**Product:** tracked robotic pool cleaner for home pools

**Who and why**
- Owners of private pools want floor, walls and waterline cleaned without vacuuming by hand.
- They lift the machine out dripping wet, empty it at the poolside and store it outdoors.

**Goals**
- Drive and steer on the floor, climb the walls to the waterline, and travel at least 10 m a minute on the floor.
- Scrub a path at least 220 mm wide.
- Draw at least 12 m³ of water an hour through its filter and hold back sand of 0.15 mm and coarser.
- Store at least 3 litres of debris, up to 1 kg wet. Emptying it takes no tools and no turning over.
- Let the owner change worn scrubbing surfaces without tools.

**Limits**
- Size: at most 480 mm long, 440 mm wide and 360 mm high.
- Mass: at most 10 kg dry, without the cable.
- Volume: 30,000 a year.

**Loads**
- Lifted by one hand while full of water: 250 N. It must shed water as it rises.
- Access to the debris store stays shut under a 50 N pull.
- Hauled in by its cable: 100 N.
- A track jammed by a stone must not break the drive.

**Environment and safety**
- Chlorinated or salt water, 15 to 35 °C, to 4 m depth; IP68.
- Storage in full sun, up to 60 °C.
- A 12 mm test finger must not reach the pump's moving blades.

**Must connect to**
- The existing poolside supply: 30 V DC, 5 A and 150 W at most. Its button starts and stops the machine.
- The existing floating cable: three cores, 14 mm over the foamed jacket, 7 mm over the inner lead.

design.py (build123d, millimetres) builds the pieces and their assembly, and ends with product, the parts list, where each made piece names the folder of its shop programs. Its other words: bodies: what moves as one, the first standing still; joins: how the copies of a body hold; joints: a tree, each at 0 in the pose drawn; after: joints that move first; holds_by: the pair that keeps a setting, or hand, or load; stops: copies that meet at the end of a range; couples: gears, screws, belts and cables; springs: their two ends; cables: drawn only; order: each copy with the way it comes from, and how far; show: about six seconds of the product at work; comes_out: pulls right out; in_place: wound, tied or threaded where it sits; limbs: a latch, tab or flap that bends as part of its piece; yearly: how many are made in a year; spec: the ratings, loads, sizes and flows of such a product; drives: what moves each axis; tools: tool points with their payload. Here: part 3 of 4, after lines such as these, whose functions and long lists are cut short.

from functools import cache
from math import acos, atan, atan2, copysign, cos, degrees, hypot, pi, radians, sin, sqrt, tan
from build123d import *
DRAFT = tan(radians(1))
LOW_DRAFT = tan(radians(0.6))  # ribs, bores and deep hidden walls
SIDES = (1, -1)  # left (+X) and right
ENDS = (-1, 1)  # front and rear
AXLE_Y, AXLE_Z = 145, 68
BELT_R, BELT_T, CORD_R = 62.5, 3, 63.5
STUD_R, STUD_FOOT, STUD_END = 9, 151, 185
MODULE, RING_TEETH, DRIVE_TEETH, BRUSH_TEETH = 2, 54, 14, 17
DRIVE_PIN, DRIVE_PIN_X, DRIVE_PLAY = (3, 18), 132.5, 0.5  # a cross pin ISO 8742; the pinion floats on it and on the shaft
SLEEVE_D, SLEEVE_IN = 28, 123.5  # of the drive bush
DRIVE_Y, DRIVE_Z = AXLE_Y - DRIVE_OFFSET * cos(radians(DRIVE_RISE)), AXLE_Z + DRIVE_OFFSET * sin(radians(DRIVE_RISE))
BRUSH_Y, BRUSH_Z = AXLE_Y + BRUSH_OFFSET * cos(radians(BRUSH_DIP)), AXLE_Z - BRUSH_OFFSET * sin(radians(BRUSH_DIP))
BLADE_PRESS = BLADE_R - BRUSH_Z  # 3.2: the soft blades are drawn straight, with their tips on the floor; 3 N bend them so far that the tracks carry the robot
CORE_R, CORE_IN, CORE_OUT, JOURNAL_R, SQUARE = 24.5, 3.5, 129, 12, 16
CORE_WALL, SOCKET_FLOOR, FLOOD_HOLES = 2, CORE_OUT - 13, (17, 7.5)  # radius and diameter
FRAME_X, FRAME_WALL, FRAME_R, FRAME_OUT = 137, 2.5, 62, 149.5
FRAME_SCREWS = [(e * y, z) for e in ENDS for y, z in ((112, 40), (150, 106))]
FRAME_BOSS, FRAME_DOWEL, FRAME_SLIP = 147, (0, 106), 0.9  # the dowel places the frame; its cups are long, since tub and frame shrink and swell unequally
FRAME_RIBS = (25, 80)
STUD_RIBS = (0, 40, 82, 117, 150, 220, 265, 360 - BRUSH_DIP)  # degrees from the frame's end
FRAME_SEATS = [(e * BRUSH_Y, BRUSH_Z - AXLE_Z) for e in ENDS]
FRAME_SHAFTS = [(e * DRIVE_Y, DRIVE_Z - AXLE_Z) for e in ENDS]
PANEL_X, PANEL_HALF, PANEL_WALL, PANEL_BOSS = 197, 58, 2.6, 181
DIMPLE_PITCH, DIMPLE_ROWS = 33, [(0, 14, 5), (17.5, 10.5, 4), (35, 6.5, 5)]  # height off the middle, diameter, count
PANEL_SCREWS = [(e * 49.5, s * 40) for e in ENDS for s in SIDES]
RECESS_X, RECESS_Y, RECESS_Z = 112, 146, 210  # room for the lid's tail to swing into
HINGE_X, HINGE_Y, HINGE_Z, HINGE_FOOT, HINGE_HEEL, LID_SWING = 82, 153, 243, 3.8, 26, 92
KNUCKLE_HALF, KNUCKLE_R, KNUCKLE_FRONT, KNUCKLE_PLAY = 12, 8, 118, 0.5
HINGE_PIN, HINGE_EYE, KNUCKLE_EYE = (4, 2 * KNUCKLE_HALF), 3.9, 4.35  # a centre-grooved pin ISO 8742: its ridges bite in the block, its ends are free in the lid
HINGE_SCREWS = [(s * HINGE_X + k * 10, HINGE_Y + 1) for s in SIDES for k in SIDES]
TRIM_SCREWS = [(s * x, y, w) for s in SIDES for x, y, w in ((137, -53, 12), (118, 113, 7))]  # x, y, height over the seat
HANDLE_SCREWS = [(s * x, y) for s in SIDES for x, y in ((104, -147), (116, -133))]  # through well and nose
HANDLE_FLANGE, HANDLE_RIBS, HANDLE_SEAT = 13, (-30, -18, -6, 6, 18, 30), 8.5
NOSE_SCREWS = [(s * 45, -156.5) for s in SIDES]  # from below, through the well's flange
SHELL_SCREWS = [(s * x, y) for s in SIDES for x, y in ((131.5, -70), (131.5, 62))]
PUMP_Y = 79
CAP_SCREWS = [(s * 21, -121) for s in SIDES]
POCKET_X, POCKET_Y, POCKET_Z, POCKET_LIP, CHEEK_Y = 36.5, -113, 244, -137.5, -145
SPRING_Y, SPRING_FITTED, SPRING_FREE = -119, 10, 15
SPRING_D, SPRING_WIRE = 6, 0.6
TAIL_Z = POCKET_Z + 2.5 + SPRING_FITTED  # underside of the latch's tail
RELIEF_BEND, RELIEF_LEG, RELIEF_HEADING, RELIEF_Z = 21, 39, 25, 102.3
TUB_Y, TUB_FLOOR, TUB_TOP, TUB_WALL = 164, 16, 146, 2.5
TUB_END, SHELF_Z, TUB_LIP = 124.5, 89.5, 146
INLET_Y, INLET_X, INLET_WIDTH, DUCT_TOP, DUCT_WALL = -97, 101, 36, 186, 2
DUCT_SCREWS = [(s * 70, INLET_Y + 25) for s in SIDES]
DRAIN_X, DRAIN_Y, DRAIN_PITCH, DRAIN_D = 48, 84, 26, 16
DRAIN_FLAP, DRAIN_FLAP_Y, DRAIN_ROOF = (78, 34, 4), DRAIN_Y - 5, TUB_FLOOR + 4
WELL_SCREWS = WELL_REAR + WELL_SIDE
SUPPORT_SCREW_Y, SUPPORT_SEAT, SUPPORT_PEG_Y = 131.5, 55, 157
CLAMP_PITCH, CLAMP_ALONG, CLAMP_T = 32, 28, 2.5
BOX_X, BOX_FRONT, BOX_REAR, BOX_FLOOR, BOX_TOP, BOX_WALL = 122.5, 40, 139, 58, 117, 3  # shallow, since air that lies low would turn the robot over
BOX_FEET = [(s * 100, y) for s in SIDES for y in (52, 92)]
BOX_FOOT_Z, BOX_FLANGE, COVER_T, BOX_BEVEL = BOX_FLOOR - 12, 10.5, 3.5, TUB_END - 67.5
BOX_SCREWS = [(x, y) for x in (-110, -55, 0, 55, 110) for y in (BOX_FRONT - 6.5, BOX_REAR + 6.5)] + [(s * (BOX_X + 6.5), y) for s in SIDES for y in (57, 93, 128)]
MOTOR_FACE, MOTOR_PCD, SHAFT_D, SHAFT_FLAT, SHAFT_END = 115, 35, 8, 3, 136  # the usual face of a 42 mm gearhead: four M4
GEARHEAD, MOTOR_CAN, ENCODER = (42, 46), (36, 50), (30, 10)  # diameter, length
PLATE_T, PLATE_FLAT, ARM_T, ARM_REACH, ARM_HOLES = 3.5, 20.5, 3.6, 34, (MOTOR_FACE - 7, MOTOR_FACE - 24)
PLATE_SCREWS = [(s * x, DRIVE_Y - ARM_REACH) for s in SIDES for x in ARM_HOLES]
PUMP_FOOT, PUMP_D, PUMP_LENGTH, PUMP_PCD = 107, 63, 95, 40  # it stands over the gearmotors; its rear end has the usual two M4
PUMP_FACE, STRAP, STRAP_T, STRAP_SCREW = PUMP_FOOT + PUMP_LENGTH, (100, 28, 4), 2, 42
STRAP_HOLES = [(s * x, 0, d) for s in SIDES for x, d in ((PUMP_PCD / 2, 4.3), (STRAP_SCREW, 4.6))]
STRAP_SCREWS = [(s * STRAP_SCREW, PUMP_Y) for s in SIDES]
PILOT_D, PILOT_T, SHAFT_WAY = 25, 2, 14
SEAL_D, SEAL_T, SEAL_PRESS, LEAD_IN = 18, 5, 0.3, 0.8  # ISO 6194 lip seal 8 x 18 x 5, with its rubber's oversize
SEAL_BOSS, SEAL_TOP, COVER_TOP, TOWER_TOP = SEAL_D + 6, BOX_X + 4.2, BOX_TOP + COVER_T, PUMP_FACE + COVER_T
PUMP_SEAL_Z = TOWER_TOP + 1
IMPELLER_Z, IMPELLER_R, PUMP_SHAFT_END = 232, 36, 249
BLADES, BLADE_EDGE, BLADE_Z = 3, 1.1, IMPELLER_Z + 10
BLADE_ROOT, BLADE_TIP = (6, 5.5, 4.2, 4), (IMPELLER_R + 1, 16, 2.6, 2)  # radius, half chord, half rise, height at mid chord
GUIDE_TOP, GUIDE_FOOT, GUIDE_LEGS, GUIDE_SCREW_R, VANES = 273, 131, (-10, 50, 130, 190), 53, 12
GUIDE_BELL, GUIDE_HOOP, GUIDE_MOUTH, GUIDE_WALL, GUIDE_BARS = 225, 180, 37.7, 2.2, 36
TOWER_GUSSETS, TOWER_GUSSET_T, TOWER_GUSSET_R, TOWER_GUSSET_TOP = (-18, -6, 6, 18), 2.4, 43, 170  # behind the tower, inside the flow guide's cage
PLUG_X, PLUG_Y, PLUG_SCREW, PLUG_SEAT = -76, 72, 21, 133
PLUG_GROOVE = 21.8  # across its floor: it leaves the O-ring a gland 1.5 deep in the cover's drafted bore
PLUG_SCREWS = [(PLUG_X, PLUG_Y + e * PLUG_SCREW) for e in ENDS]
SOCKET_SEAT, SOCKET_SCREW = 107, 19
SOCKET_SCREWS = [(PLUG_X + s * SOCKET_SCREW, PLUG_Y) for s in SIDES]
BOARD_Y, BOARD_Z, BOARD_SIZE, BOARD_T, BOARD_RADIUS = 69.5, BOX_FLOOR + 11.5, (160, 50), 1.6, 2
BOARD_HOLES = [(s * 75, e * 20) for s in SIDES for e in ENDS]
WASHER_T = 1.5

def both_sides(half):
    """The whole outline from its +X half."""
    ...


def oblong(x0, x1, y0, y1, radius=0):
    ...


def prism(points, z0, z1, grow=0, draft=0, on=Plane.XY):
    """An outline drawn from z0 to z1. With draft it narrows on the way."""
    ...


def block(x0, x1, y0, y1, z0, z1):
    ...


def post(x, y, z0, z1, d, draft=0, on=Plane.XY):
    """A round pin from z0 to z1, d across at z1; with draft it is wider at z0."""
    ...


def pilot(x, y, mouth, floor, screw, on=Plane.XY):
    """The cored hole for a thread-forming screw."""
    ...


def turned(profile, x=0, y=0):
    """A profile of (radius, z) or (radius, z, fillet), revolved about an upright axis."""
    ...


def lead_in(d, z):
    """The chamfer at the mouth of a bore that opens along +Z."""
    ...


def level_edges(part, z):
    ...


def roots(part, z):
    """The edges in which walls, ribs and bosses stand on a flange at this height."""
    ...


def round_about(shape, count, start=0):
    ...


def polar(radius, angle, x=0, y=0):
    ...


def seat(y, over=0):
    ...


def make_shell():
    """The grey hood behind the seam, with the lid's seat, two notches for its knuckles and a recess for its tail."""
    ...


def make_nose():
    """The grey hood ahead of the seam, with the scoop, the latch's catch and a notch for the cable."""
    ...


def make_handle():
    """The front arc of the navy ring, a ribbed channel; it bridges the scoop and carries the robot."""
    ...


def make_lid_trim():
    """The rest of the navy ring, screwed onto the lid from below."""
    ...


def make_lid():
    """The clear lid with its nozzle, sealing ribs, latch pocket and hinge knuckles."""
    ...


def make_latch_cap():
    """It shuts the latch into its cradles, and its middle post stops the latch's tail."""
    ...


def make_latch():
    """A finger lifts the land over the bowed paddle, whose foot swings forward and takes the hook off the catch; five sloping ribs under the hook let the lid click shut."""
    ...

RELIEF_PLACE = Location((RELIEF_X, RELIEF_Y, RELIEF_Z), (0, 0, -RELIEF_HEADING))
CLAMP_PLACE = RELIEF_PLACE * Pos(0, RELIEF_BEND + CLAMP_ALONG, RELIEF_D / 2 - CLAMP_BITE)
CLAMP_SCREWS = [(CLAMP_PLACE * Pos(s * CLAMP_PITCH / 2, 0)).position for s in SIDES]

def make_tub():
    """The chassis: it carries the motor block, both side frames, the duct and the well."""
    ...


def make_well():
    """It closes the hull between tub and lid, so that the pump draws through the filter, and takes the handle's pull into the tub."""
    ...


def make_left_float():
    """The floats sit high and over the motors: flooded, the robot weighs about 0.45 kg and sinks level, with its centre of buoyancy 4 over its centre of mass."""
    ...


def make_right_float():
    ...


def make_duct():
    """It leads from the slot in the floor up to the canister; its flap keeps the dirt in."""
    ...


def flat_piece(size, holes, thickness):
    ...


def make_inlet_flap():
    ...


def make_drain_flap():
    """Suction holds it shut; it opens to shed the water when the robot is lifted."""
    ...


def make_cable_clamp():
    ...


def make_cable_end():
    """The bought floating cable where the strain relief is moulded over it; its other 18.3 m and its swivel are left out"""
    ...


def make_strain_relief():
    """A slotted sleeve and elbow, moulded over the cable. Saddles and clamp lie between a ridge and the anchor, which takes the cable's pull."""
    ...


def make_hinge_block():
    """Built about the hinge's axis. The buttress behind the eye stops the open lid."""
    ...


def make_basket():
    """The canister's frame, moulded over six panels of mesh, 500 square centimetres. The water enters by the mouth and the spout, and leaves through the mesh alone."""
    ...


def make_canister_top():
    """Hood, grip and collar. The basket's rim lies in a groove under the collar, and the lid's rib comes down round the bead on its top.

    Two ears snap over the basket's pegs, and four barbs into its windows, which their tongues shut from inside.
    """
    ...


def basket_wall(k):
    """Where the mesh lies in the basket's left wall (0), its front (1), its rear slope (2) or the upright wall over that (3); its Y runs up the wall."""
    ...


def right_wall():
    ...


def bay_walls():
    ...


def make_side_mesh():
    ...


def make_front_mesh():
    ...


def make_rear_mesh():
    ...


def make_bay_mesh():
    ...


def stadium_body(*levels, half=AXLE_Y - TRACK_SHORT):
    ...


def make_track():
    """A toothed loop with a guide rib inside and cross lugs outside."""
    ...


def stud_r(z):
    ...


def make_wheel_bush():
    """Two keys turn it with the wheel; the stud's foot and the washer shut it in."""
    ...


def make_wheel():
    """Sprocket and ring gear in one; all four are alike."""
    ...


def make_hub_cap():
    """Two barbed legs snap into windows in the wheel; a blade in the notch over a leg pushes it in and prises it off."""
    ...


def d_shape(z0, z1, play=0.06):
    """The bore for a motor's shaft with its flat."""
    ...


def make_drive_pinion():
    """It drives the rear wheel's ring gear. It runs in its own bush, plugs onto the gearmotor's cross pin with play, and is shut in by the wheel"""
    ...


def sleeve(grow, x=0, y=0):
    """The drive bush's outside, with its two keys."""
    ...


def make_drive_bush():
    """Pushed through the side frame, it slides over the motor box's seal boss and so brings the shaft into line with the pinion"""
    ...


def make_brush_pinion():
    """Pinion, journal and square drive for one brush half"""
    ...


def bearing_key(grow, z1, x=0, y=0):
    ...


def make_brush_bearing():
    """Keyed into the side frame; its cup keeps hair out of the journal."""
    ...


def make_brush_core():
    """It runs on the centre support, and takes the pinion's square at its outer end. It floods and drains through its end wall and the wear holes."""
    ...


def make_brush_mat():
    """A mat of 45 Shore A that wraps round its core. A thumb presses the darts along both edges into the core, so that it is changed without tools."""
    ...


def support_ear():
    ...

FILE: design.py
def make_brush_support():
    """Built about the brush's axis, with X pointing away from the tub. A peg and one screw from below hold it."""
    (ear_x, ear_y), peg_x, shelf = support_ear(), SUPPORT_PEG_Y - BRUSH_Y, SHELF_Z - BRUSH_Z
    knee = TUB_END + 27.8 - BRUSH_Y
    stub = CORE_R - 2.2
    with BuildPart() as support:
        half = [(stub - 2.4, 0), (30, 0), (29.9, 3, 0.8), (27.8, 3), (27.7, 1.2), (CORE_R + 0.1, 1.2), (CORE_R, CORE_IN - 0.3), (stub, CORE_IN - 0.3), (stub - 0.1, 12.5), (stub - 0.7, 13.5), (stub - 2.1, 13.5)]
        half = turned(half)
        add([half, half.mirror(Plane.XY)])
        arm = [(ear_x + 4.3, -5), (-22, -19), (4, 28), (peg_x + 5, shelf - 0.1), (knee, shelf - 0.1, 3), (ear_x + 4.3, shelf - 0.1 - knee + ear_x + 4.3)]
        add(prism(arm, -1.4, 1.4) - post(0, 0, -2, 2, 57))
        add([block(ear_x - 4, ear_x + 8, ear_y - 2.5, ear_y, -4, 4), post(peg_x, 0, 6 - shelf, -shelf - TUB_WALL, 3.85, on=Plane.XZ)])
        add(post(ear_x, 0, 3 - ear_y, -ear_y, 3.9, on=Plane.XZ), mode=Mode.SUBTRACT)
    return support.part


def frame_body(inset):
    return stadium_body((FRAME_R - 4.5 - 0.4 * inset, FRAME_X + inset), (FRAME_R - 0.2 - inset, FRAME_X + 3.5 + 0.5 * inset), (FRAME_R - inset, FRAME_OUT + inset), half=AXLE_Y)


def frame_cup(y, z, across, start, end, draft=DRAFT):
    """A long round outline about one of the frame's screws."""
    return prism(oblong(y - across / 2 - FRAME_SLIP, y + across / 2 + FRAME_SLIP, z - AXLE_Z - across / 2, z - AXLE_Z + across / 2, across / 2 - 0.1), end, start, 0, -draft)


def frame_cores(grow):
    """Studs, towers and cups are cored out from the tub's side."""
    start = FRAME_X - 1 + 2 * bool(grow)
    stud = turned([(0, start), (9.6 + grow, start), (9.4 + grow, STUD_FOOT - 4.5 + grow), (stud_r(STUD_FOOT) - 2.6 + grow, STUD_FOOT - 3 + grow), (stud_r(STUD_END) - 2.6 + grow, STUD_END - 2.5 + grow), (0, STUD_END - 2.5 + grow)])
    cores = [stud.moved(Pos(e * AXLE_Y, 0)) for e in ENDS] + [post(x, y, start, PANEL_BOSS - 2.5 + grow, 10 + 2 * grow, LOW_DRAFT) for x, y in PANEL_SCREWS]
    cores += [post(FRAME_DOWEL[0], FRAME_DOWEL[1] - AXLE_Z, start, FRAME_BOSS + 0.2 + grow, 8.8 + 2 * grow, DRAFT)]
    return cores + [frame_cup(y, z, (8.8 if z == FRAME_DOWEL[1] else 9.4) + 2 * grow, start, FRAME_BOSS + grow) for y, z in FRAME_SCREWS]


def frame_pockets():
    """What the rim, the bosses and the ribs leave free, with every corner rounded. A star of ribs takes the track's pull from each stud to the rim and the screws."""
    with BuildPart() as pockets:
        with BuildSketch(Plane.XY.offset(FRAME_OUT)) as plan:
            SlotCenterToCenter(2 * AXLE_Y, 2 * (FRAME_R - FRAME_WALL))
            for places, d in (([(e * AXLE_Y, 0) for e in ENDS], 24.4), (PANEL_SCREWS, 15.6), (FRAME_SHAFTS, SLEEVE_D + 6), ([(FRAME_DOWEL[0], FRAME_DOWEL[1] - AXLE_Z)], 13.6)):
                with Locations(*places):
                    Circle(d / 2, mode=Mode.SUBTRACT)
            with Locations(*((y, z - AXLE_Z) for y, z in FRAME_SCREWS)):
                SlotCenterToCenter(2 * FRAME_SLIP, 14, mode=Mode.SUBTRACT)
            with Locations(*FRAME_SEATS):
                RectangleRounded(34, 34, 13.3, mode=Mode.SUBTRACT)
            Rectangle(2 * AXLE_Y, 2.6, align=(Align.CENTER, Align.MAX), mode=Mode.SUBTRACT)
            with Locations(*((s * x, 0) for s in SIDES for x in FRAME_RIBS)):
                Rectangle(1.6, 2 * FRAME_R, mode=Mode.SUBTRACT)
            for angle in STUD_RIBS:
                with Locations(*(Pos(e * AXLE_Y, 0) * Rot(0, 0, 90 + e * (angle - 90)) for e in ENDS)):
                    Rectangle((AXLE_Y - FRAME_RIBS[1]) / max(-cos(radians(angle)), 0.7), 2, align=(Align.MIN, Align.CENTER), mode=Mode.SUBTRACT)
        extrude(plan.sketch, amount=FRAME_X + FRAME_WALL - FRAME_OUT, taper=degrees(atan(LOW_DRAFT)))
        fillet(pockets.edges() - level_edges(pockets, FRAME_OUT), 1)
    return pockets.part


def make_side_frame():
    """It carries the wheels' studs, the brush bearings and the side panel."""
    plate, top = FRAME_X + 1, FRAME_OUT - 1
    with BuildPart() as frame:
        add(frame_body(0))
        add(frame_pockets(), mode=Mode.SUBTRACT)
        add(frame_body(1) - stadium_body((FRAME_R - 8.2, plate - 0.5), (FRAME_R + 11.8, plate + 14.5), half=AXLE_Y) & block(-250, 250, -80, 80, plate, top))  # behind the rim's bevel
        stud = turned([(0, top), (11.95, top), (11.9, STUD_FOOT), (stud_r(STUD_FOOT), STUD_FOOT, 0.5), (stud_r(STUD_END - 0.6), STUD_END - 0.6), (stud_r(STUD_END) - 0.6, STUD_END), (0, STUD_END)])
        add([stud.moved(Pos(e * AXLE_Y, 0)) for e in ENDS] + [post(x, y, top, PANEL_BOSS, 14.6, LOW_DRAFT) for x, y in PANEL_SCREWS])
        add([*frame_cores(0), *(bearing_key(0.05, FRAME_OUT + 1, x, y) for x, y in FRAME_SEATS), *(sleeve(-0.02, x, y) for x, y in FRAME_SHAFTS)], mode=Mode.SUBTRACT)
        add([post(e * AXLE_Y, 0, STUD_END - 2, STUD_END - 16, 8.4, DRAFT) for e in ENDS])
        add([pilot(e * AXLE_Y, 0, STUD_END, STUD_END - 16, 4.2) for e in ENDS] + [post(x, y, PANEL_BOSS - 4, PANEL_BOSS + 1, 3.9) for x, y in PANEL_SCREWS], mode=Mode.SUBTRACT)
        add([frame_cup(y, z, 4.8, FRAME_BOSS - 1, FRAME_OUT + 1, 0) for y, z in FRAME_SCREWS], mode=Mode.SUBTRACT)
    return frame.part


def panel_body(inset):
    foot, edge = FRAME_OUT + 0.5 - 3 * inset, BELT_R + 1.6
    section = both_sides([(PANEL_HALF + 0.5, foot), (PANEL_HALF, PANEL_X - 3.4, 1.2 + inset), (41, PANEL_X, 50)])
    arch = [(0, 130), (edge - 0.6 + inset, 130), (edge + inset, PANEL_X - 7 - 0.4 * inset), (edge + 5 + inset, PANEL_X + 1 - 0.4 * inset), (0, PANEL_X + 1)]
    return prism(section, -113 + inset, 113 - inset, -inset, on=Plane.YZ).cut(*(turned(arch, e * AXLE_Y, 0) for e in ENDS))


def make_side_panel():
    """The dimpled cover between the wheels."""
    with BuildPart() as panel:
        add(panel_body(0))
        add(panel_body(PANEL_WALL) + block(-60, 60, -50, 50, 140, 160), mode=Mode.SUBTRACT)
        add([post(x, y, PANEL_X - 2, PANEL_BOSS, 7, LOW_DRAFT) for x, y in PANEL_SCREWS])
        add([pilot(x, y, PANEL_BOSS, PANEL_X - 3, 3.5) for x, y in PANEL_SCREWS], mode=Mode.SUBTRACT)
        for height, d, count in DIMPLE_ROWS:
            depth = 0.6 + d / 16
            radius = d * d / (8 * depth) + depth / 2
            with Locations(*{(DIMPLE_PITCH * (k - (count - 1) / 2), s * height, PANEL_X + radius - depth) for k in range(count) for s in SIDES}):
                Sphere(radius, rotation=(90, 90, 0), mode=Mode.SUBTRACT)
    return panel.part


# Motor block

BOX_PLAN = oblong(-BOX_X, BOX_X, BOX_FRONT, BOX_REAR, 6)
MOTOR_SCREWS = [polar(MOTOR_PCD / 2, 90 * k) for k in range(4)]
PUMP_SCREWS = [(s * PUMP_PCD / 2, 0) for s in SIDES]
GUIDE_SCREWS = [polar(GUIDE_SCREW_R, a, 0, PUMP_Y) for a in GUIDE_LEGS]


def box_body(inset):
    """Its rear lower edge is bevelled to clear the brush's hood."""
    bevel = BOX_BEVEL - inset * sqrt(2)
    return prism(BOX_PLAN, BOX_TOP + inset, BOX_FLOOR + inset, -inset, LOW_DRAFT) - prism([(bevel + 30, 30), (170, 30), (170, 170 - bevel)], -150, 150, on=Plane.YZ)


def box_ring(inner, outer, z0, z1):
    return prism(BOX_PLAN, z0, z1, outer) - prism(BOX_PLAN, z0, z1, inner)


def plate_columns(grow):
    """What the mould's floor half cores out of the columns for the motor plates."""
    return [post(x, y, BOX_FLOOR - 1 + 2 * bool(grow), DRIVE_Z - ARM_T / 2 - 15 + grow, 4 + 2 * grow, LOW_DRAFT) for x, y in PLATE_SCREWS]


def make_motor_box():
    """The dry box for the three motors and the board. Every screw hole is blind: only the shafts and the plug pass its wall."""
    arm = DRIVE_Z - ARM_T / 2
    with BuildPart() as box:
        add([box_body(0), prism(BOX_PLAN, BOX_TOP, BOX_TOP - 4, BOX_FLANGE, DRAFT)])
        add([post(x, y, BOX_TOP - 3, BOX_TOP - 12, 7, DRAFT) for x, y in BOX_SCREWS] + [post(x, y, BOX_FLOOR + 1, BOX_FOOT_Z, 8.6, DRAFT) for x, y in BOX_FEET])
        add([post(DRIVE_Y, DRIVE_Z, s * (BOX_X - 2), s * (SEAL_TOP + LEAD_IN), SEAL_BOSS, LOW_DRAFT, Plane.YZ) for s in SIDES])
        add(box_body(BOX_WALL), mode=Mode.SUBTRACT)
        # posts for the board, floor ribs, tied columns for the motor plates, and a saddle under each gearmotor
        inside = [post(x, BOARD_Y + y, BOX_FLOOR + 1, BOARD_Z, 6, DRAFT) for x, y in BOARD_HOLES] + [post(x, y, BOX_FLOOR + 1, arm, 9, LOW_DRAFT) for x, y in PLATE_SCREWS]
        inside += [prism(oblong(x - 1, x + 1, BOX_FRONT + 1.5, 103), BOX_FLOOR + 1, BOX_FLOOR + 6, 0, DRAFT) for x in (-60, -20, 20, 60)]
        for s in SIDES:
            inside += [prism(oblong(*sorted((s * ARM_HOLES[1], s * BOX_X)), DRIVE_Y - ARM_REACH - 0.9, DRIVE_Y - ARM_REACH + 0.9), arm - 8, BOX_FLOOR, 0, -LOW_DRAFT)]
            saddle = prism(oblong(s * 40 - 0.9, s * 40 + 0.9, DRIVE_Y - 12, BOX_REAR), DRIVE_Z - 6, BOX_FLOOR, 0, -LOW_DRAFT)
            inside += [saddle - post(DRIVE_Y, DRIVE_Z, s * 30, s * 50, MOTOR_CAN[0] + 0.4, on=Plane.YZ)]
        add([shape & box_body(1) for shape in inside])
        fillet(level_edges(box, BOX_FLOOR + BOX_WALL) + roots(box, BOX_TOP - 4), 1)
        holes = [box_ring(-1.4, 1.9, BOX_TOP - 2.3, BOX_TOP + 1), *plate_columns(0), *(pilot(x, y, arm, arm - 12, 3.5) for x, y in PLATE_SCREWS)]
        holes += [pilot(x, y, BOX_TOP, BOX_TOP - 12, 3.5) for x, y in BOX_SCREWS] + [pilot(x, y, BOX_FOOT_Z, BOX_FLOOR, 4.2) for x, y in BOX_FEET]
        holes += [pilot(x, BOARD_Y + y, BOARD_Z, BOX_FLOOR + BOX_WALL, 2.9) for x, y in BOARD_HOLES]
        for s in SIDES:
            holes += [post(DRIVE_Y, DRIVE_Z, s * MOTOR_FACE, s * 130, SHAFT_WAY + 0.1, on=Plane.YZ), post(DRIVE_Y, DRIVE_Z, s * (SEAL_TOP - SEAL_T), s * 130, SEAL_D, on=Plane.YZ)]
            holes += [across(s, DRIVE_Y, DRIVE_Z) * lead_in(SEAL_D, SEAL_TOP + LEAD_IN)]
        add(holes, mode=Mode.SUBTRACT)
    return box.part


def make_motor_plate():
    """Screwed to the gearhead, it centres the shaft in the seal's bore by its spigot; its arm lies on two columns and takes the torque."""
    back, tip, corner, end = MOTOR_FACE + PLATE_T, ARM_HOLES[1] - 5, PLATE_FLAT * sqrt(2), -ARM_REACH - 6
    cheek = [(0, corner, 13), (-12, corner - 12, 6), (6.5 - ARM_REACH, 9, 4), (6.5 - ARM_REACH, ARM_T / 2), (end, ARM_T / 2)]  # it passes the columns as the shaft slides in
    arm = [(end, tip, 3), (6 - ARM_REACH, tip, 3), (-GEARHEAD[0] / 2 - 1, MOTOR_FACE - 6, 6), (-GEARHEAD[0] / 2 - 1, MOTOR_FACE + 2), (end + 1, MOTOR_FACE + 2), (end, MOTOR_FACE)]
    with BuildPart() as plate:
        add(prism([(corner - 6, -6, 3), (corner - 6, 6, 3), *cheek, *((x, -y, *r) for x, y, *r in cheek[::-1])], MOTOR_FACE, back, 0, 2 * DRAFT))
        add([prism(arm, 0, s * ARM_T / 2, 0, 2 * DRAFT, Plane.XZ) for s in SIDES])
        add(turned([(0, back), (SHAFT_WAY / 2, back), (SHAFT_WAY / 2 - 0.04, back + 2.3), (SHAFT_WAY / 2 - 0.5, back + 2.8), (0, back + 2.8)]))
        holes = [post(0, 0, MOTOR_FACE, MOTOR_FACE + PILOT_T + 0.1, PILOT_D + 0.05, DRAFT), post(0, 0, back + 3, MOTOR_FACE, 9, 2 * DRAFT)]
        holes += [turned([(0, MOTOR_FACE), (2.15, MOTOR_FACE), (2.15, back - 2.35), (4.5, back), (0, back)], x, y) for x, y in MOTOR_SCREWS]
        add(holes + [post(-ARM_REACH, z, -ARM_T, ARM_T, 3.9, on=Plane.XZ) for z in ARM_HOLES], mode=Mode.SUBTRACT)
    return plate.part


def make_pump_strap():
    """Screwed to the pump motor's rear end and to two blind bosses, it holds the motor up in its tower."""
    return flat_piece(STRAP, STRAP_HOLES, STRAP_T)


def make_box_gasket():
    with BuildPart() as gasket:
        add(box_ring(-0.85, 1.35, BOX_TOP - 2.3, BOX_TOP + 0.55))
        fillet(gasket.edges().filter_by(Plane.XY), 0.6)
    return gasket.part


def tower(grow):
    return post(0, PUMP_Y, BOX_TOP - 1 + 2 * bool(grow), PUMP_FACE + 0.3 + grow * (COVER_T - 0.3) / 3, PUMP_D + 1.2 + 2 * grow, LOW_DRAFT)


def tower_gusset(x):
    """It ties the tower to the cover's rear edge, under the flow guide's foot, so that the water's pressure does not lean the impeller into the guide"""
    half, shelf = TOWER_GUSSET_T / 2, GUIDE_FOOT - 1
    knee = PUMP_Y + sqrt(TOWER_GUSSET_R**2 - (abs(x) + half) ** 2)
    side = [(PUMP_Y, BOX_TOP + 1), (BOX_REAR, BOX_TOP + 1), (BOX_REAR, COVER_TOP + 6), (BOX_REAR - 6, shelf), (knee, shelf), (knee - 10, TOWER_GUSSET_TOP), (PUMP_Y, TOWER_GUSSET_TOP)]
    return prism(side, x - 2, x + 2, on=Plane.YZ) & prism(oblong(x - half, x + half, PUMP_Y, BOX_REAR + 2), BOX_TOP + 1, TOWER_GUSSET_TOP, 0, LOW_DRAFT)


def make_box_cover():
    """Its tower centres the pump motor and holds two lip seals, with grease between them; the water cools the motor through its wall. The cable's socket hangs under it."""
    mouth = PUMP_SEAL_Z + 2 * SEAL_T + LEAD_IN
    with BuildPart() as cover:
        add([prism(BOX_PLAN, BOX_TOP, COVER_TOP, BOX_FLANGE, DRAFT), tower(3)])
        add(turned([(0, PUMP_FACE + 1), (14.8, PUMP_FACE + 1), (14.8, TOWER_TOP), (12.2, TOWER_TOP + 2.5), (12, mouth), (0, mouth)], 0, PUMP_Y))
        add([post(x, y, BOX_TOP + 1, SOCKET_SEAT, 6, DRAFT) for x, y in SOCKET_SCREWS] + [post(x, y, BOX_TOP + 1, z, 8.6, DRAFT) for x, y in STRAP_SCREWS for z in (PUMP_FOOT, COVER_TOP + 2.5)])
        add([post(x, y, BOX_TOP + 1, GUIDE_FOOT, 7.4, DRAFT) for x, y in GUIDE_SCREWS] + [post(x, y, BOX_TOP + 1, PLUG_SEAT, 7.4, DRAFT) for x, y in PLUG_SCREWS])
        add(post(PLUG_X, PLUG_Y, BOX_TOP + 1, PLUG_SEAT, 30.4, DRAFT))
        add([prism(oblong(x - 1, x + 1, BOX_FRONT, BOX_REAR), BOX_TOP + 1, COVER_TOP + 6, 0, DRAFT) for x in (-102, -42, 42, 72, 102)])
        add(prism(BOX_PLAN, BOX_TOP + 1, COVER_TOP + 6, 1.3, DRAFT) - prism(BOX_PLAN, BOX_TOP + 1, COVER_TOP + 7, -1.1, -DRAFT))  # a rib all round over the gasket
        add([tower_gusset(x) for x in TOWER_GUSSETS])
        fillet(roots(cover, COVER_TOP), 0.7)
        holes = [tower(0), post(0, PUMP_Y, BOX_TOP, PUMP_FACE + PILOT_T + 0.3, PILOT_D + 0.1), post(0, PUMP_Y, BOX_TOP, mouth, SHAFT_WAY)]
        holes += [post(0, PUMP_Y, mouth, PUMP_SEAL_Z, SEAL_D - 0.15, LOW_DRAFT), Pos(0, PUMP_Y) * lead_in(SEAL_D, mouth)]
        holes += [post(PLUG_X, PLUG_Y, PLUG_SEAT + 1, BOX_TOP - 1, 24.6, LOW_DRAFT), Pos(PLUG_X, PLUG_Y) * lead_in(24.9, PLUG_SEAT)]
        holes += [pilot(x, y, PUMP_FOOT, BOX_TOP + 2.5, 4.2) for x, y in STRAP_SCREWS] + [post(x, y, BOX_TOP, 130, 3.9) for x, y in BOX_SCREWS]
        holes += [pilot(x, y, SOCKET_SEAT, BOX_TOP, 2.9) for x, y in SOCKET_SCREWS]
        holes += [pilot(x, y, z, BOX_TOP + 2.5, 3.5) for z, places in ((GUIDE_FOOT, GUIDE_SCREWS), (PLUG_SEAT, PLUG_SCREWS)) for x, y in places]
        add(holes, mode=Mode.SUBTRACT)
    return cover.part


def make_board():
    return flat_piece((*BOARD_SIZE, BOARD_RADIUS), [(x, y, 3.2) for x, y in BOARD_HOLES], BOARD_T)


def blade():
    """A twisted blade from root to tip, of a lens section."""
    sections = []
    for r, chord, rise, height in (BLADE_ROOT, BLADE_TIP):
        faces = [[(r, k * chord, BLADE_Z - k * rise + s * (BLADE_EDGE if k else height) / 2) for k in (-s, 0, s)] for s in SIDES]
        sections.append(Wire([edge for face, other in (faces, faces[::-1]) for edge in (Edge.make_spline(face, parameters=[0, 1, 2]), Edge.make_line(face[2], other[0]))]))
    return Solid.make_loft(sections, ruled=True)


def make_impeller():
    """Three twisted blades on the pump shaft's flat. At 2800 rpm they move 15 cubic metres an hour against 4.5 kPa, and take 0.145 N m; the two seals take 0.035 more."""
    with BuildPart() as impeller:
        add(round_about(blade() & post(0, 0, IMPELLER_Z - 5, IMPELLER_Z + 30, 2 * IMPELLER_R), BLADES))
        add([post(0, 0, BLADE_Z, z, 15.2, LOW_DRAFT) for z in (IMPELLER_Z, PUMP_SHAFT_END + 3)])
        add([d_shape(IMPELLER_Z - 1, PUMP_SHAFT_END), post(0, 0, IMPELLER_Z, PUMP_SHAFT_END + 4, 4.3)], mode=Mode.SUBTRACT)
    return impeller.part


def guide_wall(inset):
    """The flow guide's outside, from its bell to its mouth."""
    return [(45.05 - inset, GUIDE_BELL), (45 - inset, GUIDE_BELL + 3, 4), (39.8 - inset, IMPELLER_Z + 3.5, 4), (GUIDE_MOUTH - inset, GUIDE_TOP)]


def guide_cage():
    """The outside of the bars, which steps out at the hoop, from the top down."""
    return [guide_wall(0)[0], (45.6, GUIDE_HOOP), (47.8, GUIDE_HOOP), (47.9, GUIDE_HOOP - 3), (48.4, GUIDE_FOOT + 2.5)]


def guide_bar():
    side = [(42.9, GUIDE_BELL + 1), (44.8, GUIDE_BELL + 1), *guide_cage(), (50, GUIDE_FOOT + 2.5), (50, GUIDE_FOOT), (44.2, GUIDE_FOOT)]
    return prism(side, -3, 3, on=Plane.XZ) & prism(oblong(38, 55, -1.8, 1.8), GUIDE_BELL + 1, GUIDE_FOOT, 0, LOW_DRAFT)


def make_flow_guide():
    """A tube round the impeller, with vanes that straighten the jet. It stands on a hooped cage, whose slots of 4 to 6 keep fingers out."""
    with BuildPart() as guide:
        add(turned(guide_wall(0) + guide_wall(GUIDE_WALL)[::-1]))
        add(round_about(guide_bar(), GUIDE_BARS))
        add([turned([(45.7, GUIDE_HOOP - 3), (45.7, GUIDE_HOOP), *guide_cage()[2:4]]), turned(oblong(48.6, 51.5, GUIDE_FOOT, GUIDE_FOOT + 2.5))])
        add([prism(oblong(49, GUIDE_SCREW_R + 5, -6, 6, 2), GUIDE_FOOT, GUIDE_FOOT + 2.5).moved(Rot(0, 0, angle)) for angle in GUIDE_LEGS])
        add(turned([(3.2, GUIDE_TOP - 14), (5, GUIDE_TOP - 14), (5.2, GUIDE_TOP - 1), (0, GUIDE_TOP - 1), (0, GUIDE_TOP - 3), (3, GUIDE_TOP - 3)]))
        add(round_about(prism(oblong(4.2, GUIDE_MOUTH - 1, -0.85, 0.85), GUIDE_TOP - 1.5, GUIDE_TOP - 13, 0, DRAFT), VANES, 90))
        add(turned([(23.1, GUIDE_TOP - 12.5), (24.5, GUIDE_TOP - 12.5), (24.6, GUIDE_TOP - 8), (23, GUIDE_TOP - 8)]))  # finger guard
        add([post(x, y - PUMP_Y, 120, 140, 3.9) for x, y in GUIDE_SCREWS], mode=Mode.SUBTRACT)
    return guide.part


# Bought parts. The motors are ordered with stainless shafts: the gearmotors' with a cross hole, the pump's long, with a flat and an M4 hole.

def make_gearmotor():
    with BuildPart() as motor:
        add(post(0, 0, 0, PILOT_T, PILOT_D))
        z = 0
        for d, length in (GEARHEAD, MOTOR_CAN, ENCODER):
            add(post(0, 0, z, z - length, d))
            z -= length
        add([post(0, 0, PILOT_T, -20, SHAFT_D + 0.06), *(post(x, y, 1, -8, 4) for x, y in MOTOR_SCREWS)], mode=Mode.SUBTRACT)
    return motor.part


def plain_shaft(length):
    return turned([(0, -19.9), (SHAFT_D / 2, -19.9), (SHAFT_D / 2, length - 0.5), (SHAFT_D / 2 - 0.5, length), (0, length)])


def make_gearmotor_shaft():
    with BuildPart() as shaft:
        add(plain_shaft(SHAFT_END - MOTOR_FACE))
        add(post(0, DRIVE_PIN_X - MOTOR_FACE, -5, 5, DRIVE_PIN[0], on=Plane.YZ), mode=Mode.SUBTRACT)
    return shaft.part


def make_pump_motor():
    r = PUMP_D / 2
    with BuildPart() as motor:
        add(turned([(0, -PUMP_LENGTH), (r - 3, -PUMP_LENGTH), (r, 3 - PUMP_LENGTH), (r, -1), (r - 1, 0), (PILOT_D / 2, 0), (PILOT_D / 2, PILOT_T), (4.03, PILOT_T), (4.03, -20), (0, -20)]))
        add([post(x, y, -PUMP_LENGTH, 8 - PUMP_LENGTH, 4) for x, y in PUMP_SCREWS], mode=Mode.SUBTRACT)
    return motor.part


def make_pump_shaft():
    length = PUMP_SHAFT_END - PUMP_FACE
    with BuildPart() as shaft:
        add(plain_shaft(length))
        add([block(SHAFT_FLAT, 9, -9, 9, IMPELLER_Z - 1 - PUMP_FACE, length), post(0, 0, length, length - 10, 4)], mode=Mode.SUBTRACT)
    return shaft.part


def make_lip_seal():
    r = (SEAL_D + SEAL_PRESS) / 2
    with BuildPart() as seal:
        add(turned([(4.3, 0), (r - 0.4, 0), (r, 0.6), (r, SEAL_T), (7.8, SEAL_T), (7.8, 1.2), (5.6, 1.2), (5.6, 4.4), (4.4, 4.4), (3.85, 3.4)]))
    return seal.part


def make_plug():
    """The cable's moulded plug, with the groove for an O-ring 21 x 2."""
    with BuildPart() as plug:
        add(turned([(0, -14), (11.4, -14), (12.2, -13), (12.2, -7.4), (PLUG_GROOVE / 2, -7.4), (PLUG_GROOVE / 2, -4.6), (12.2, -4.6), (12.2, 0), (12, 0), (11, 17, 3), (0, 17)]))
        with BuildSketch():
            SlotOverall(2 * PLUG_SCREW + 10, 10, rotation=90)
            Circle(15)
            with Locations(*((0, e * PLUG_SCREW) for e in ENDS)):
                Circle(1.95, mode=Mode.SUBTRACT)
        extrude(amount=3)
        add([post(0, 10, 0, -20, 11, DRAFT, Plane.YZ), post(0, 0, -13, -20, 14)])
    return plug.part


def make_socket():
    with BuildPart() as socket:
        add(post(0, 0, -7, 11.6, 20))
        with BuildSketch():
            SlotOverall(2 * SOCKET_SCREW + 8, 8)
            with Locations(*((s * SOCKET_SCREW, 0) for s in SIDES)):
                Circle(1.65, mode=Mode.SUBTRACT)
        extrude(amount=-2)
        add(post(0, 0, 5.7, 12, 14.3), mode=Mode.SUBTRACT)
    return socket.part


def make_o_ring():
    with BuildPart() as ring_:
        Torus(11.5, 1)
    return ring_.part


def pan_screw(d, length, head, height, point):
    with BuildPart() as screw:
        add(turned([(0, -length), (d / 2 - 0.5 * point, -length), (d / 2, point - length), (d / 2, 0), (head / 2, 0), (head / 2, height, 0.5 * height), (0, height)]))
        add([block(-a * d, a * d, -b * d, b * d, height / 2, height + 1) for a, b in ((0.5, 0.12), (0.12, 0.5))], mode=Mode.SUBTRACT)
    return screw.part


def countersunk_screw(d, length):
    with BuildPart() as screw:
        add(turned([(0, -length), (0.4 * d, -length), (d / 2, 0.1 * d - length), (d / 2, -0.62 * d), (1.12 * d, 0), (0, 0)]))
        with BuildSketch():
            RegularPolygon(0.3125 * d, 6, major_radius=False)
        extrude(amount=-0.45 * d, mode=Mode.SUBTRACT)
    return screw.part


def tapping_screw(d, length):
    head, height = {2.9: (5.5, 2.4), 3.5: (6.6, 2.9), 4.2: (8, 3.5)}[d]
    return pan_screw(d, length, head, height, 0.8 * d)


def washer(bore, outside, thickness):
    with BuildPart() as disc:
        add(turned(oblong(bore / 2, outside / 2, 0, thickness)))
    return disc.part


def grooved_pin(d, length):
    r, edge = d / 2, d / 10
    with BuildPart() as pin:
        add(turned([(0, 0), (r - edge, 0), (r, edge), (r, length - edge), (r - edge, length), (0, length)]))
        add(round_about(prism([(r - edge, 0), (r + 0.1, -0.3), (r + 0.1, 0.3)], length / 3, 2 * length / 3), 3), mode=Mode.SUBTRACT)
    return pin.part


def make_latch_spring():
    return washer(SPRING_D - 2 * SPRING_WIRE, SPRING_D, SPRING_FITTED)


# Places

CORNERS = [(s, e) for s in SIDES for e in ENDS]  # left front, left rear, right front, right rear
UP, DOWN = (0, 0, 1), (0, 0, -1)
UNLADEN = Pos(0, 0, BLADE_PRESS)


def facing(x, y, z, way=UP):
    return Plane((x, y, z), z_dir=way).location


def across(s, y, z, x=0, turn=0):
    """For a piece whose Z points outward on side s."""
    return Plane((s * x, y, z), x_dir=(0, s, 0), z_dir=(s, 0, 0)).location * Rot(0, 0, turn)


def in_mesh(s, dy, dz, teeth, near=0):
    """The turn, next to near, at which a pinion this far off the wheel's centre meshes with its ring gear."""
    turn, pitch = degrees(atan2(dz, s * dy)) * (1 - RING_TEETH / teeth), 360 / teeth
    return turn + pitch * round((near - turn) / pitch)


def at_wheel(s, e, x=0):
    return across(s, e * AXLE_Y, AXLE_Z, x)


def at_drive(s, x=0):
    return across(s, DRIVE_Y, DRIVE_Z, x, in_mesh(s, DRIVE_Y - AXLE_Y, DRIVE_Z - AXLE_Z, DRIVE_TEETH))


def at_plate(s, x=0):
    """The same motor plate serves both sides, with its arm to the front."""
    return across(s, DRIVE_Y, DRIVE_Z, x, 90 - 90 * s)


def at_brush(s, e, x=0):
    return across(s, e * BRUSH_Y, BRUSH_Z, x, in_mesh(s, e * (BRUSH_Y - AXLE_Y), BRUSH_Z - AXLE_Z, BRUSH_TEETH, 180 + 10 * s))


if __name__ == "__main__":
    track, wheel, wheel_bush, hub_cap = make_track(), make_wheel(), make_wheel_bush(), make_hub_cap()
    side_frame, side_panel, drive_pinion = make_side_frame(), make_side_panel(), make_drive_pinion()
    drive_bush, drive_pin = make_drive_bush(), grooved_pin(*DRIVE_PIN)
    brush_core, brush_mat, brush_pinion = make_brush_core(), make_brush_mat(), make_brush_pinion()
    brush_bearing, brush_support = make_brush_bearing(), make_brush_support()
    gearmotor, gearmotor_shaft, motor_plate, lip_seal = make_gearmotor(), make_gearmotor_shaft(), make_motor_plate(), make_lip_seal()
    drain_flap, side_mesh, hinge_block, hinge_pin = make_drain_flap(), make_side_mesh(), make_hinge_block(), grooved_pin(*HINGE_PIN)
    bay_mesh = make_bay_mesh()
    tapping = {size: tapping_screw(*size) for size in ((2.9, 9.5), (3.5, 13), (3.5, 16), (4.2, 13), (4.2, 16), (4.2, 25))}
    m4, m4_short, m4_flush = pan_screw(4, 10, 8, 3.1, 0.5), pan_screw(4, 8, 8, 3.1, 0.5), countersunk_screw(4, 10)
    wheel_washer = washer(4.3, 25, WASHER_T)

    assembly = Compound(children=[
        UNLADEN * make_tub(),  # Tub-1
        UNLADEN * make_well(),  # Well-1
        UNLADEN * make_shell(),  # Shell-1

        UNLADEN * make_nose(),  # Nose-1
        UNLADEN * make_handle(),  # Handle-1
        UNLADEN * make_left_float(),  # Left float-1
        UNLADEN * make_right_float(),  # Right float-1
        UNLADEN * make_duct(),  # Inlet duct-1
        UNLADEN * Pos(0, INLET_Y, DUCT_TOP) * make_inlet_flap(),  # Inlet flap-1
        *[UNLADEN * Pos(s * DRAIN_X, DRAIN_FLAP_Y, DRAIN_ROOF) * Rot(0, 180, 0) * drain_flap for s in SIDES],  # Drain flap
        UNLADEN * RELIEF_PLACE * make_strain_relief(),  # Strain relief-1
        UNLADEN * RELIEF_PLACE * make_cable_end(),  # Floating cable-1
        UNLADEN * CLAMP_PLACE * make_cable_clamp(),  # Cable clamp-1
        *[UNLADEN * facing(p.X, p.Y, p.Z + CLAMP_T) * tapping[3.5, 13] for p in CLAMP_SCREWS],  # Clamp screw
        *[UNLADEN * facing(x, y, TUB_FLOOR, DOWN) * tapping[3.5, 13] for x, y in DUCT_SCREWS],  # Duct screw
        *[UNLADEN * facing(x, y, TUB_TOP + TUB_WALL) * tapping[4.2, 13] for x, y in WELL_SCREWS],  # Well screw
        *[UNLADEN * facing(x, y, seat(y, 1)) * tapping[3.5, 13] for x, y in SHELL_SCREWS],  # Shell screw
        *[UNLADEN * facing(x, y, TUB_TOP, DOWN) * tapping[3.5, 16] for x, y in NOSE_SCREWS],  # Nose screw
        *[UNLADEN * facing(x, y, seat(y, -HANDLE_SEAT), DOWN) * tapping[4.2, 25] for x, y in HANDLE_SCREWS],  # Handle screw

        UNLADEN * make_lid(),  # Lid-1
        UNLADEN * make_lid_trim(),  # Lid trim-1
        UNLADEN * make_latch(),  # Latch-1
        UNLADEN * make_latch_cap(),  # Latch cap-1
        UNLADEN * Pos(0, SPRING_Y, TAIL_Z - SPRING_FITTED) * make_latch_spring(),  # Latch spring-1
        *[UNLADEN * Pos(s * HINGE_X, HINGE_Y, HINGE_Z) * hinge_block for s in SIDES],  # Hinge block
        *[UNLADEN * across(s, HINGE_Y, HINGE_Z, HINGE_X - KNUCKLE_HALF) * hinge_pin for s in SIDES],  # Hinge pin
        *[UNLADEN * facing(x, y, RECESS_Z + HINGE_FOOT) * tapping[3.5, 16] for x, y in HINGE_SCREWS],  # Hinge screw
        *[UNLADEN * facing(x, y, seat(y, w - 2.5), DOWN) * tapping[2.9, 9.5] for x, y, w in TRIM_SCREWS],  # Trim screw
        *[UNLADEN * facing(x, y, POCKET_Z, DOWN) * tapping[3.5, 16] for x, y in CAP_SCREWS],  # Cap screw

        UNLADEN * make_basket(),  # Basket-1
        UNLADEN * make_canister_top(),  # Canister top-1
        *[UNLADEN * wall.location * side_mesh for wall in (basket_wall(0), right_wall())],  # Side mesh
        UNLADEN * basket_wall(1).location * make_front_mesh(),  # Front mesh-1
        UNLADEN * basket_wall(2).location * make_rear_mesh(),  # Rear mesh-1
        *[UNLADEN * wall.location * bay_mesh for wall in bay_walls()],  # Bay mesh

        *[UNLADEN * across(s, 0, AXLE_Z) * side_frame for s in SIDES],  # Side frame
        *[UNLADEN * across(s, 0, AXLE_Z) * side_panel for s in SIDES],  # Side panel
        *[UNLADEN * across(s, 0, AXLE_Z) * track for s in SIDES],  # Track
        *[UNLADEN * at_wheel(s, e) * wheel for s, e in CORNERS],  # Wheel
        *[UNLADEN * at_wheel(s, e) * wheel_bush for s, e in CORNERS],  # Wheel bush
        *[UNLADEN * at_wheel(s, e) * hub_cap for s, e in CORNERS],  # Hub cap
        *[UNLADEN * at_wheel(s, e, STUD_END) * wheel_washer for s, e in CORNERS],  # Wheel washer
        *[UNLADEN * at_wheel(s, e, STUD_END + WASHER_T) * tapping[4.2, 16] for s, e in CORNERS],  # Wheel screw
        *[UNLADEN * across(s, y, z, FRAME_OUT) * tapping[4.2, 13] for s in SIDES for y, z in FRAME_SCREWS],  # Frame screw
        *[UNLADEN * facing(s * (PANEL_BOSS - FRAME_WALL), y, AXLE_Z + z, (-s, 0, 0)) * tapping[3.5, 13] for s in SIDES for y, z in PANEL_SCREWS],  # Panel screw
        *[UNLADEN * at_drive(s) * drive_pinion for s in SIDES],  # Drive pinion
        *[UNLADEN * across(s, DRIVE_Y, DRIVE_Z) * drive_bush for s in SIDES],  # Drive bush
        *[UNLADEN * at_drive(s, DRIVE_PIN_X) * Rot(0, 90, 0) * Pos(0, 0, -DRIVE_PIN[1] / 2) * drive_pin for s in SIDES],  # Drive pin

        *[UNLADEN * at_brush(s, e) * brush_core for s, e in CORNERS],  # Brush core
        *[UNLADEN * at_brush(s, e) * brush_mat for s, e in CORNERS],  # Brush mat
        *[UNLADEN * at_brush(s, e) * brush_pinion for s, e in CORNERS],  # Brush pinion
        *[UNLADEN * at_brush(s, e, SOCKET_FLOOR + 2.5) * tapping[4.2, 16] for s, e in CORNERS],  # Brush screw
        *[UNLADEN * across(s, e * BRUSH_Y, BRUSH_Z) * brush_bearing for s, e in CORNERS],  # Brush bearing
        *[UNLADEN * across(e, e * BRUSH_Y, BRUSH_Z) * brush_support for e in ENDS],  # Brush support
        *[UNLADEN * facing(0, e * SUPPORT_SCREW_Y, SUPPORT_SEAT - 2.5, DOWN) * tapping[3.5, 13] for e in ENDS],  # Support screw

        UNLADEN * make_motor_box(),  # Motor box-1
        UNLADEN * make_box_gasket(),  # Box gasket-1
        UNLADEN * make_box_cover(),  # Box cover-1
        UNLADEN * Pos(0, BOARD_Y, BOARD_Z) * make_board(),  # Control board-1
        *[UNLADEN * at_plate(s) * motor_plate for s in SIDES],  # Motor plate
        *[UNLADEN * across(s, DRIVE_Y, DRIVE_Z, MOTOR_FACE) * gearmotor for s in SIDES],  # Gearmotor
        *[UNLADEN * at_drive(s, MOTOR_FACE) * gearmotor_shaft for s in SIDES],  # Gearmotor shaft
        *[UNLADEN * across(s, DRIVE_Y, DRIVE_Z, SEAL_TOP - SEAL_T) * lip_seal for s in SIDES],  # Drive seal
        *[UNLADEN * across(s, DRIVE_Y + y, DRIVE_Z + z, MOTOR_FACE + PLATE_T) * m4_flush for s in SIDES for y, z in MOTOR_SCREWS],  # Motor screw
        *[UNLADEN * facing(x, y, DRIVE_Z + ARM_T / 2) * tapping[3.5, 13] for x, y in PLATE_SCREWS],  # Plate screw
        UNLADEN * Pos(0, PUMP_Y, PUMP_FACE) * make_pump_motor(),  # Pump motor-1
        UNLADEN * Pos(0, PUMP_Y, PUMP_FACE) * make_pump_shaft(),  # Pump shaft-1
        *[UNLADEN * Pos(0, PUMP_Y, PUMP_SEAL_Z + k * SEAL_T) * lip_seal for k in range(2)],  # Pump seal
        UNLADEN * Pos(0, PUMP_Y, PUMP_FOOT - STRAP_T) * make_pump_strap(),  # Pump strap-1
        *[UNLADEN * facing(x, PUMP_Y + y, PUMP_FOOT - STRAP_T, DOWN) * m4_short for x, y in PUMP_SCREWS],  # Pump screw
        *[UNLADEN * facing(x, y, PUMP_FOOT - STRAP_T, DOWN) * tapping[4.2, 13] for x, y in STRAP_SCREWS],  # Strap screw
        UNLADEN * Pos(0, PUMP_Y) * make_impeller(),  # Impeller-1
        UNLADEN * Pos(0, PUMP_Y, PUMP_SHAFT_END + 3) * m4,  # Impeller screw-1
        UNLADEN * Pos(0, PUMP_Y) * make_flow_guide(),  # Flow guide-1
        UNLADEN * Pos(PLUG_X, PLUG_Y, PLUG_SEAT) * make_plug(),  # Cable plug-1
        UNLADEN * Pos(PLUG_X, PLUG_Y, PLUG_SEAT - 6) * make_o_ring(),  # Plug O-ring-1
        UNLADEN * Pos(PLUG_X, PLUG_Y, SOCKET_SEAT) * make_socket(),  # Cable socket-1
        *[UNLADEN * facing(x, y, SOCKET_SEAT - 2, DOWN) * tapping[2.9, 9.5] for x, y in SOCKET_SCREWS],  # Socket screw
        *[UNLADEN * facing(x, BOARD_Y + y, BOARD_Z + BOARD_T) * tapping[2.9, 9.5] for x, y in BOARD_HOLES],  # Board screw
        *[UNLADEN * facing(x, y, COVER_TOP) * tapping[3.5, 13] for x, y in BOX_SCREWS],  # Cover screw
        *[UNLADEN * facing(x, y, GUIDE_FOOT + 2.5) * tapping[3.5, 13] for x, y in GUIDE_SCREWS],  # Guide screw
        *[UNLADEN * facing(x, y, PLUG_SEAT + 3) * tapping[3.5, 13] for x, y in PLUG_SCREWS],  # Plug screw
        *[UNLADEN * facing(x, y, BOX_FOOT_Z - TUB_WALL, DOWN) * tapping[4.2, 13] for x, y in BOX_FEET],  # Block screw
    ])


def unladen(x, y, z):
    return [x, y, z + BLADE_PRESS]


def copies(name, count, start=1):
    return [f"{name}-{k}" for k in range(start, start + count)]


def made(folder, material, finish, **more):
    return {"folder": folder, "material": material, "finish": finish, **more}


def stainless(name):
    return {"bought": name, "material": "stainless steel 316"}


def tapped(d, pitch, places, top, depth):
    return [{"male": False, "d": d, "pitch": pitch, "from": [x, y, top], "to": [x, y, top - depth]} for x, y in places]


def put(names, way=UP, travel=40):
    return {"put": [names] if isinstance(names, str) else names, "from": list(way), "travel": travel}


def hinge(name, at, axis, on="chassis", **more):
    return {"name": name, "type": "hinge", "on": on, "moves": name, "at": unladen(*at), "axis": list(axis), **more}


def lead(d, *points):
    return {"d": d, "finish": "black rubber", "through": [["chassis", unladen(*at), list(way)] for at, way in points]}


def on_relief(y, z, way):
    return tuple((RELIEF_PLACE * Pos(0, y, z)).position), tuple(Vector(way).rotate(Axis.Z, -RELIEF_HEADING))


def on_board(x, y):
    return (x, BOARD_Y + y, BOARD_Z + BOARD_T), DOWN


def running_gear(k, s):
    """The steps that build side k."""
    out, inward, pair = (s, 0, 0), (-s, 0, 0), lambda name: copies(name, 2, 2 * k - 1)
    steps = [put(pair("Brush core"), out, 200)]
    frame = [{"put": [f"Side frame-{k}"]}, put(pair("Brush bearing"), inward), put(f"Side panel-{k}", out, 60), put(copies("Panel screw", 4, 4 * k - 3), inward, 60)]
    steps += [{"group": f"side {k}", "steps": frame}, put(f"@side {k}", out, 80), put(copies("Frame screw", 4, 4 * k - 3), out, 70)]
    steps += [put(f"Drive bush-{k}", out, 70), put(f"Drive pinion-{k}", out, 70), put(pair("Brush pinion"), out, 90), put(pair("Brush screw"), out, 110)]
    for n in (2 * k - 1, 2 * k):
        steps += [{"group": f"wheel {n}", "steps": [{"put": [f"Wheel-{n}"]}, put(f"Wheel bush-{n}", inward, 50)]}, put(f"@wheel {n}", out, 60)]
    steps += [put(pair("Wheel washer"), out), put(pair("Wheel screw"), out), put(pair("Hub cap"), out), {"put": pair("Brush mat"), "in_place": "wound"}]
    return steps + [{"put": [f"Track-{k}"], "in_place": "wound"}]  # stretched on by hand


GREY, PALE, NAVY, BLUE, BLACK, WHITE = (f"{c} plastic" for c in ("#8f8d8e", "#a9a8aa", "#27396b", "#1450d8", "#1e1e20", "#ecebe6"))
GEARMOTOR = "brushed DC gear motor 42 x 106 mm, 24 V 15 W, 49:1, 115 rpm, 0.8 N m, with Hall encoder"
PUMP_MOTOR = "brushed DC motor 63 mm, 24 V 80 W, 2800 rpm, 0.2 N m, ball bearings"
LIP_SEAL = {"bought": "lip seal 8 x 18 x 5, stainless spring", "material": "rubber NBR", "finish": "black rubber", "grams": 2}
NAMES = [f"{side} {end}" for side in ("left", "right") for end in ("front", "rear")]
HANDS = list(zip((1, 2), SIDES, ("left", "right")))
FLOATS = ["Left float-1", "Right float-1"]
MESHES = [*copies("Side mesh", 2), "Front mesh-1", "Rear mesh-1", *copies("Bay mesh", 2)]
DRIVE_RATIO, BRUSH_RATIO = RING_TEETH / DRIVE_TEETH, RING_TEETH / BRUSH_TEETH

product = {
    "name": "Tracked robotic pool cleaner",
    "yearly": 30000,
    "pieces": {
        "Tub": made("tub", "PP", BLACK),
        "Well": made("well", "PP-GF30", BLACK),
        "Shell": made("shell", "ASA", GREY),
        "Nose": made("nose", "ASA", GREY),
        "Handle": made("handle", "ASA", NAVY),
        **{f"{side} float": made(f"{side.lower()}_float", "foam", "white foam") for side in ("Left", "Right")},  # closed-cell polystyrene
        "Inlet duct": made("duct", "PP", BLACK),
        "Inlet flap": made("inlet_flap", "rubber EPDM", "black rubber"),
        "Drain flap": made("drain_flap", "rubber EPDM", "black rubber"),
        "Strain relief": made("strain_relief", "TPE", BLACK),
        "Floating cable": {"bought": "floating cable 3 x 1.5 mm2 with a foamed TPE jacket, 30 V 6 A", "material": "TPE", "finish": "black rubber", "grams": 12},
        "Cable clamp": made("cable_clamp", "stainless steel 316", "stainless steel"),
        "Lid": made("lid", "PC", "clear #756e90 plastic"),
        "Lid trim": made("lid_trim", "ASA", NAVY),
        "Latch": made("latch", "acetal (POM)", BLACK),
        "Latch cap": made("latch_cap", "ASA", BLUE),
        "Latch spring": made("latch_spring", "stainless steel 304", "stainless steel"),
        "Hinge block": made("hinge_block", "acetal (POM)", BLACK),
        "Basket": made("basket", "PP", BLACK),
        "Canister top": made("canister_top", "PP", BLACK),
        "Side mesh": made("side_mesh", "fabric", "white fabric"),  # all four are polyester mesh of 100 micron, drawn as plain sheets
        "Front mesh": made("front_mesh", "fabric", "white fabric"),
        "Rear mesh": made("rear_mesh", "fabric", "white fabric"),
        "Bay mesh": made("bay_mesh", "fabric", "white fabric"),
        "Side frame": made("side_frame", "PP-GF30", BLACK),
        "Side panel": made("side_panel", "ASA", PALE),
        "Track": made("track", "TPU", "#232325 rubber"),
        "Wheel": made("wheel", "PP", BLACK),
        "Wheel bush": made("wheel_bush", "acetal (POM)", BLACK),
        "Hub cap": made("hub_cap", "ASA", BLACK),
        "Drive pinion": made("drive_pinion", "acetal (POM)", WHITE),
        "Drive bush": made("drive_bush", "HDPE", BLACK),
        "Brush core": made("brush_core", "PP", BLACK),
        "Brush mat": made("brush_mat", "TPE", "#a8a8aa rubber"),
        "Brush pinion": made("brush_pinion", "acetal (POM)", WHITE),
        "Brush bearing": made("brush_bearing", "acetal (POM)", BLACK),
        "Brush support": made("brush_support", "acetal (POM)", BLACK),
        "Motor box": made("motor_box", "PP-GF30", BLACK),
        "Motor plate": made("motor_plate", "aluminium A380", "aluminium"),
        "Pump strap": made("pump_strap", "galvanised steel DX51D", "zinc steel"),
        "Box gasket": made("box_gasket", "rubber EPDM", "black rubber"),
        "Box cover": made("box_cover", "PP-GF30", BLACK),
        "Control board": made("board", "FR4", "green"),
        "Impeller": made("impeller", "PP-GF30", BLACK),
        "Flow guide": made("flow_guide", "PP", BLACK),
        "Gearmotor": {"bought": GEARMOTOR, "material": "steel", "finish": "zinc steel", "grams": 540, "threads": tapped(4, 0.7, MOTOR_SCREWS, 0, 8)},
        "Gearmotor shaft": {"bought": GEARMOTOR, "material": "stainless steel 316", "finish": "stainless steel", "grams": 16},
        "Pump motor": {"bought": PUMP_MOTOR, "material": "steel", "finish": "zinc steel", "grams": 1150, "threads": tapped(4, 0.7, PUMP_SCREWS, -PUMP_LENGTH, -8)},
        "Pump shaft": {"bought": PUMP_MOTOR, "material": "stainless steel 316", "finish": "stainless steel", "grams": 25, "threads": tapped(4, 0.7, [(0, 0)], PUMP_SHAFT_END - PUMP_FACE, 10)},
        "Drive seal": LIP_SEAL,
        "Pump seal": LIP_SEAL,
        "Cable plug": {"bought": "moulded 3-pole plug of the floating cable, 30 V 6 A, IP68", "material": "PVC", "finish": BLACK, "grams": 25},
        "Cable socket": {"bought": "keyed 3-pole socket with its lead, 30 V 6 A", "material": "PBT-GF30", "finish": BLACK, "grams": 12},
        "Plug O-ring": {"bought": "ORING 21x2", "material": "rubber EPDM"},
        "Hinge pin": {**stainless("centre-grooved pin 4 x 24, ISO 8742"), "finish": "stainless steel", "grams": 2.4},
        "Wheel washer": {**stainless("penny washer 4.3 x 25 x 1.5"), "finish": "stainless steel", "grams": 6},
        "Drive pin": {**stainless("centre-grooved pin 3 x 18, ISO 8742"), "finish": "stainless steel", "grams": 1},
        # all machine screws have a locking patch to DIN 267-28
        "Motor screw": stainless("ISO10642 M4x10"),
        "Pump screw": stainless("ISO7045 M4x8"),
        "Impeller screw": stainless("ISO7045 M4x10"),
        **{f"{name} screw": stainless("TAPPING 2.9x9.5") for name in ("Board", "Socket", "Trim")},
        **{f"{name} screw": stainless("TAPPING 3.5x13") for name in ("Clamp", "Duct", "Shell", "Plate", "Panel", "Support", "Cover", "Guide", "Plug")},
        **{f"{name} screw": stainless("TAPPING 3.5x16") for name in ("Nose", "Cap", "Hinge")},
        **{f"{name} screw": stainless("TAPPING 4.2x13") for name in ("Well", "Frame", "Block", "Strap")},
        **{f"{name} screw": stainless("TAPPING 4.2x16") for name in ("Wheel", "Brush")},
        "Handle screw": stainless("TAPPING 4.2x25"),
    },
    "bodies": {
        "chassis": ["Tub-1"],
        **{f"{name} wheel": [f"Wheel-{n}", f"Wheel bush-{n}", f"Hub cap-{n}"] for n, name in enumerate(NAMES, 1)},
        **{f"{name} brush": [f"Brush {part}-{n}" for part in ("core", "mat", "pinion", "screw")] for n, name in enumerate(NAMES, 1)},
        **{f"{side} pinion": [f"Drive pinion-{k}", f"Gearmotor shaft-{k}", f"Drive pin-{k}"] for k, _, side in HANDS},
        "impeller": ["Impeller-1", "Pump shaft-1", "Impeller screw-1"],
        "lid": ["Lid-1", "Lid trim-1", "Latch cap-1", "Latch spring-1", *copies("Trim screw", 4), *copies("Cap screw", 2)],
        "latch": ["Latch-1"],
        "canister": ["Basket-1", "Canister top-1", *MESHES],
    },
    "joins": [
        *([f"Wheel bush-{n}", f"Wheel-{n}", "press"] for n in range(1, 5)),
        *([f"Hub cap-{n}", f"Wheel-{n}", "snap"] for n in range(1, 5)),
        *([f"Brush mat-{n}", f"Brush core-{n}", "snap"] for n in range(1, 5)),
        *([f"{name}-{k}", host, "press"] for k in (1, 2) for name, host in (("Drive seal", "Motor box-1"), ("Pump seal", "Box cover-1"), ("Hinge pin", f"Hinge block-{k}"))),
        *([f"{name}-{k}", f"{host}-{k}", "press"] for k in (1, 2) for name, host in (("Drive pin", "Gearmotor shaft"), ("Drive bush", "Side frame"))),
        ["Strain relief-1", "Floating cable-1", "overmould"],
        *([foam, "Well-1", "press"] for foam in FLOATS),  # pushed onto pegs; the shell then traps them
        *([flap, host, "snap"] for flap, host in (("Inlet flap-1", "Inlet duct-1"), ("Drain flap-1", "Tub-1"), ("Drain flap-2", "Tub-1"))),
        ["Canister top-1", "Basket-1", "snap"],
        *(["Basket-1", mesh, "overmould"] for mesh in MESHES),
    ],
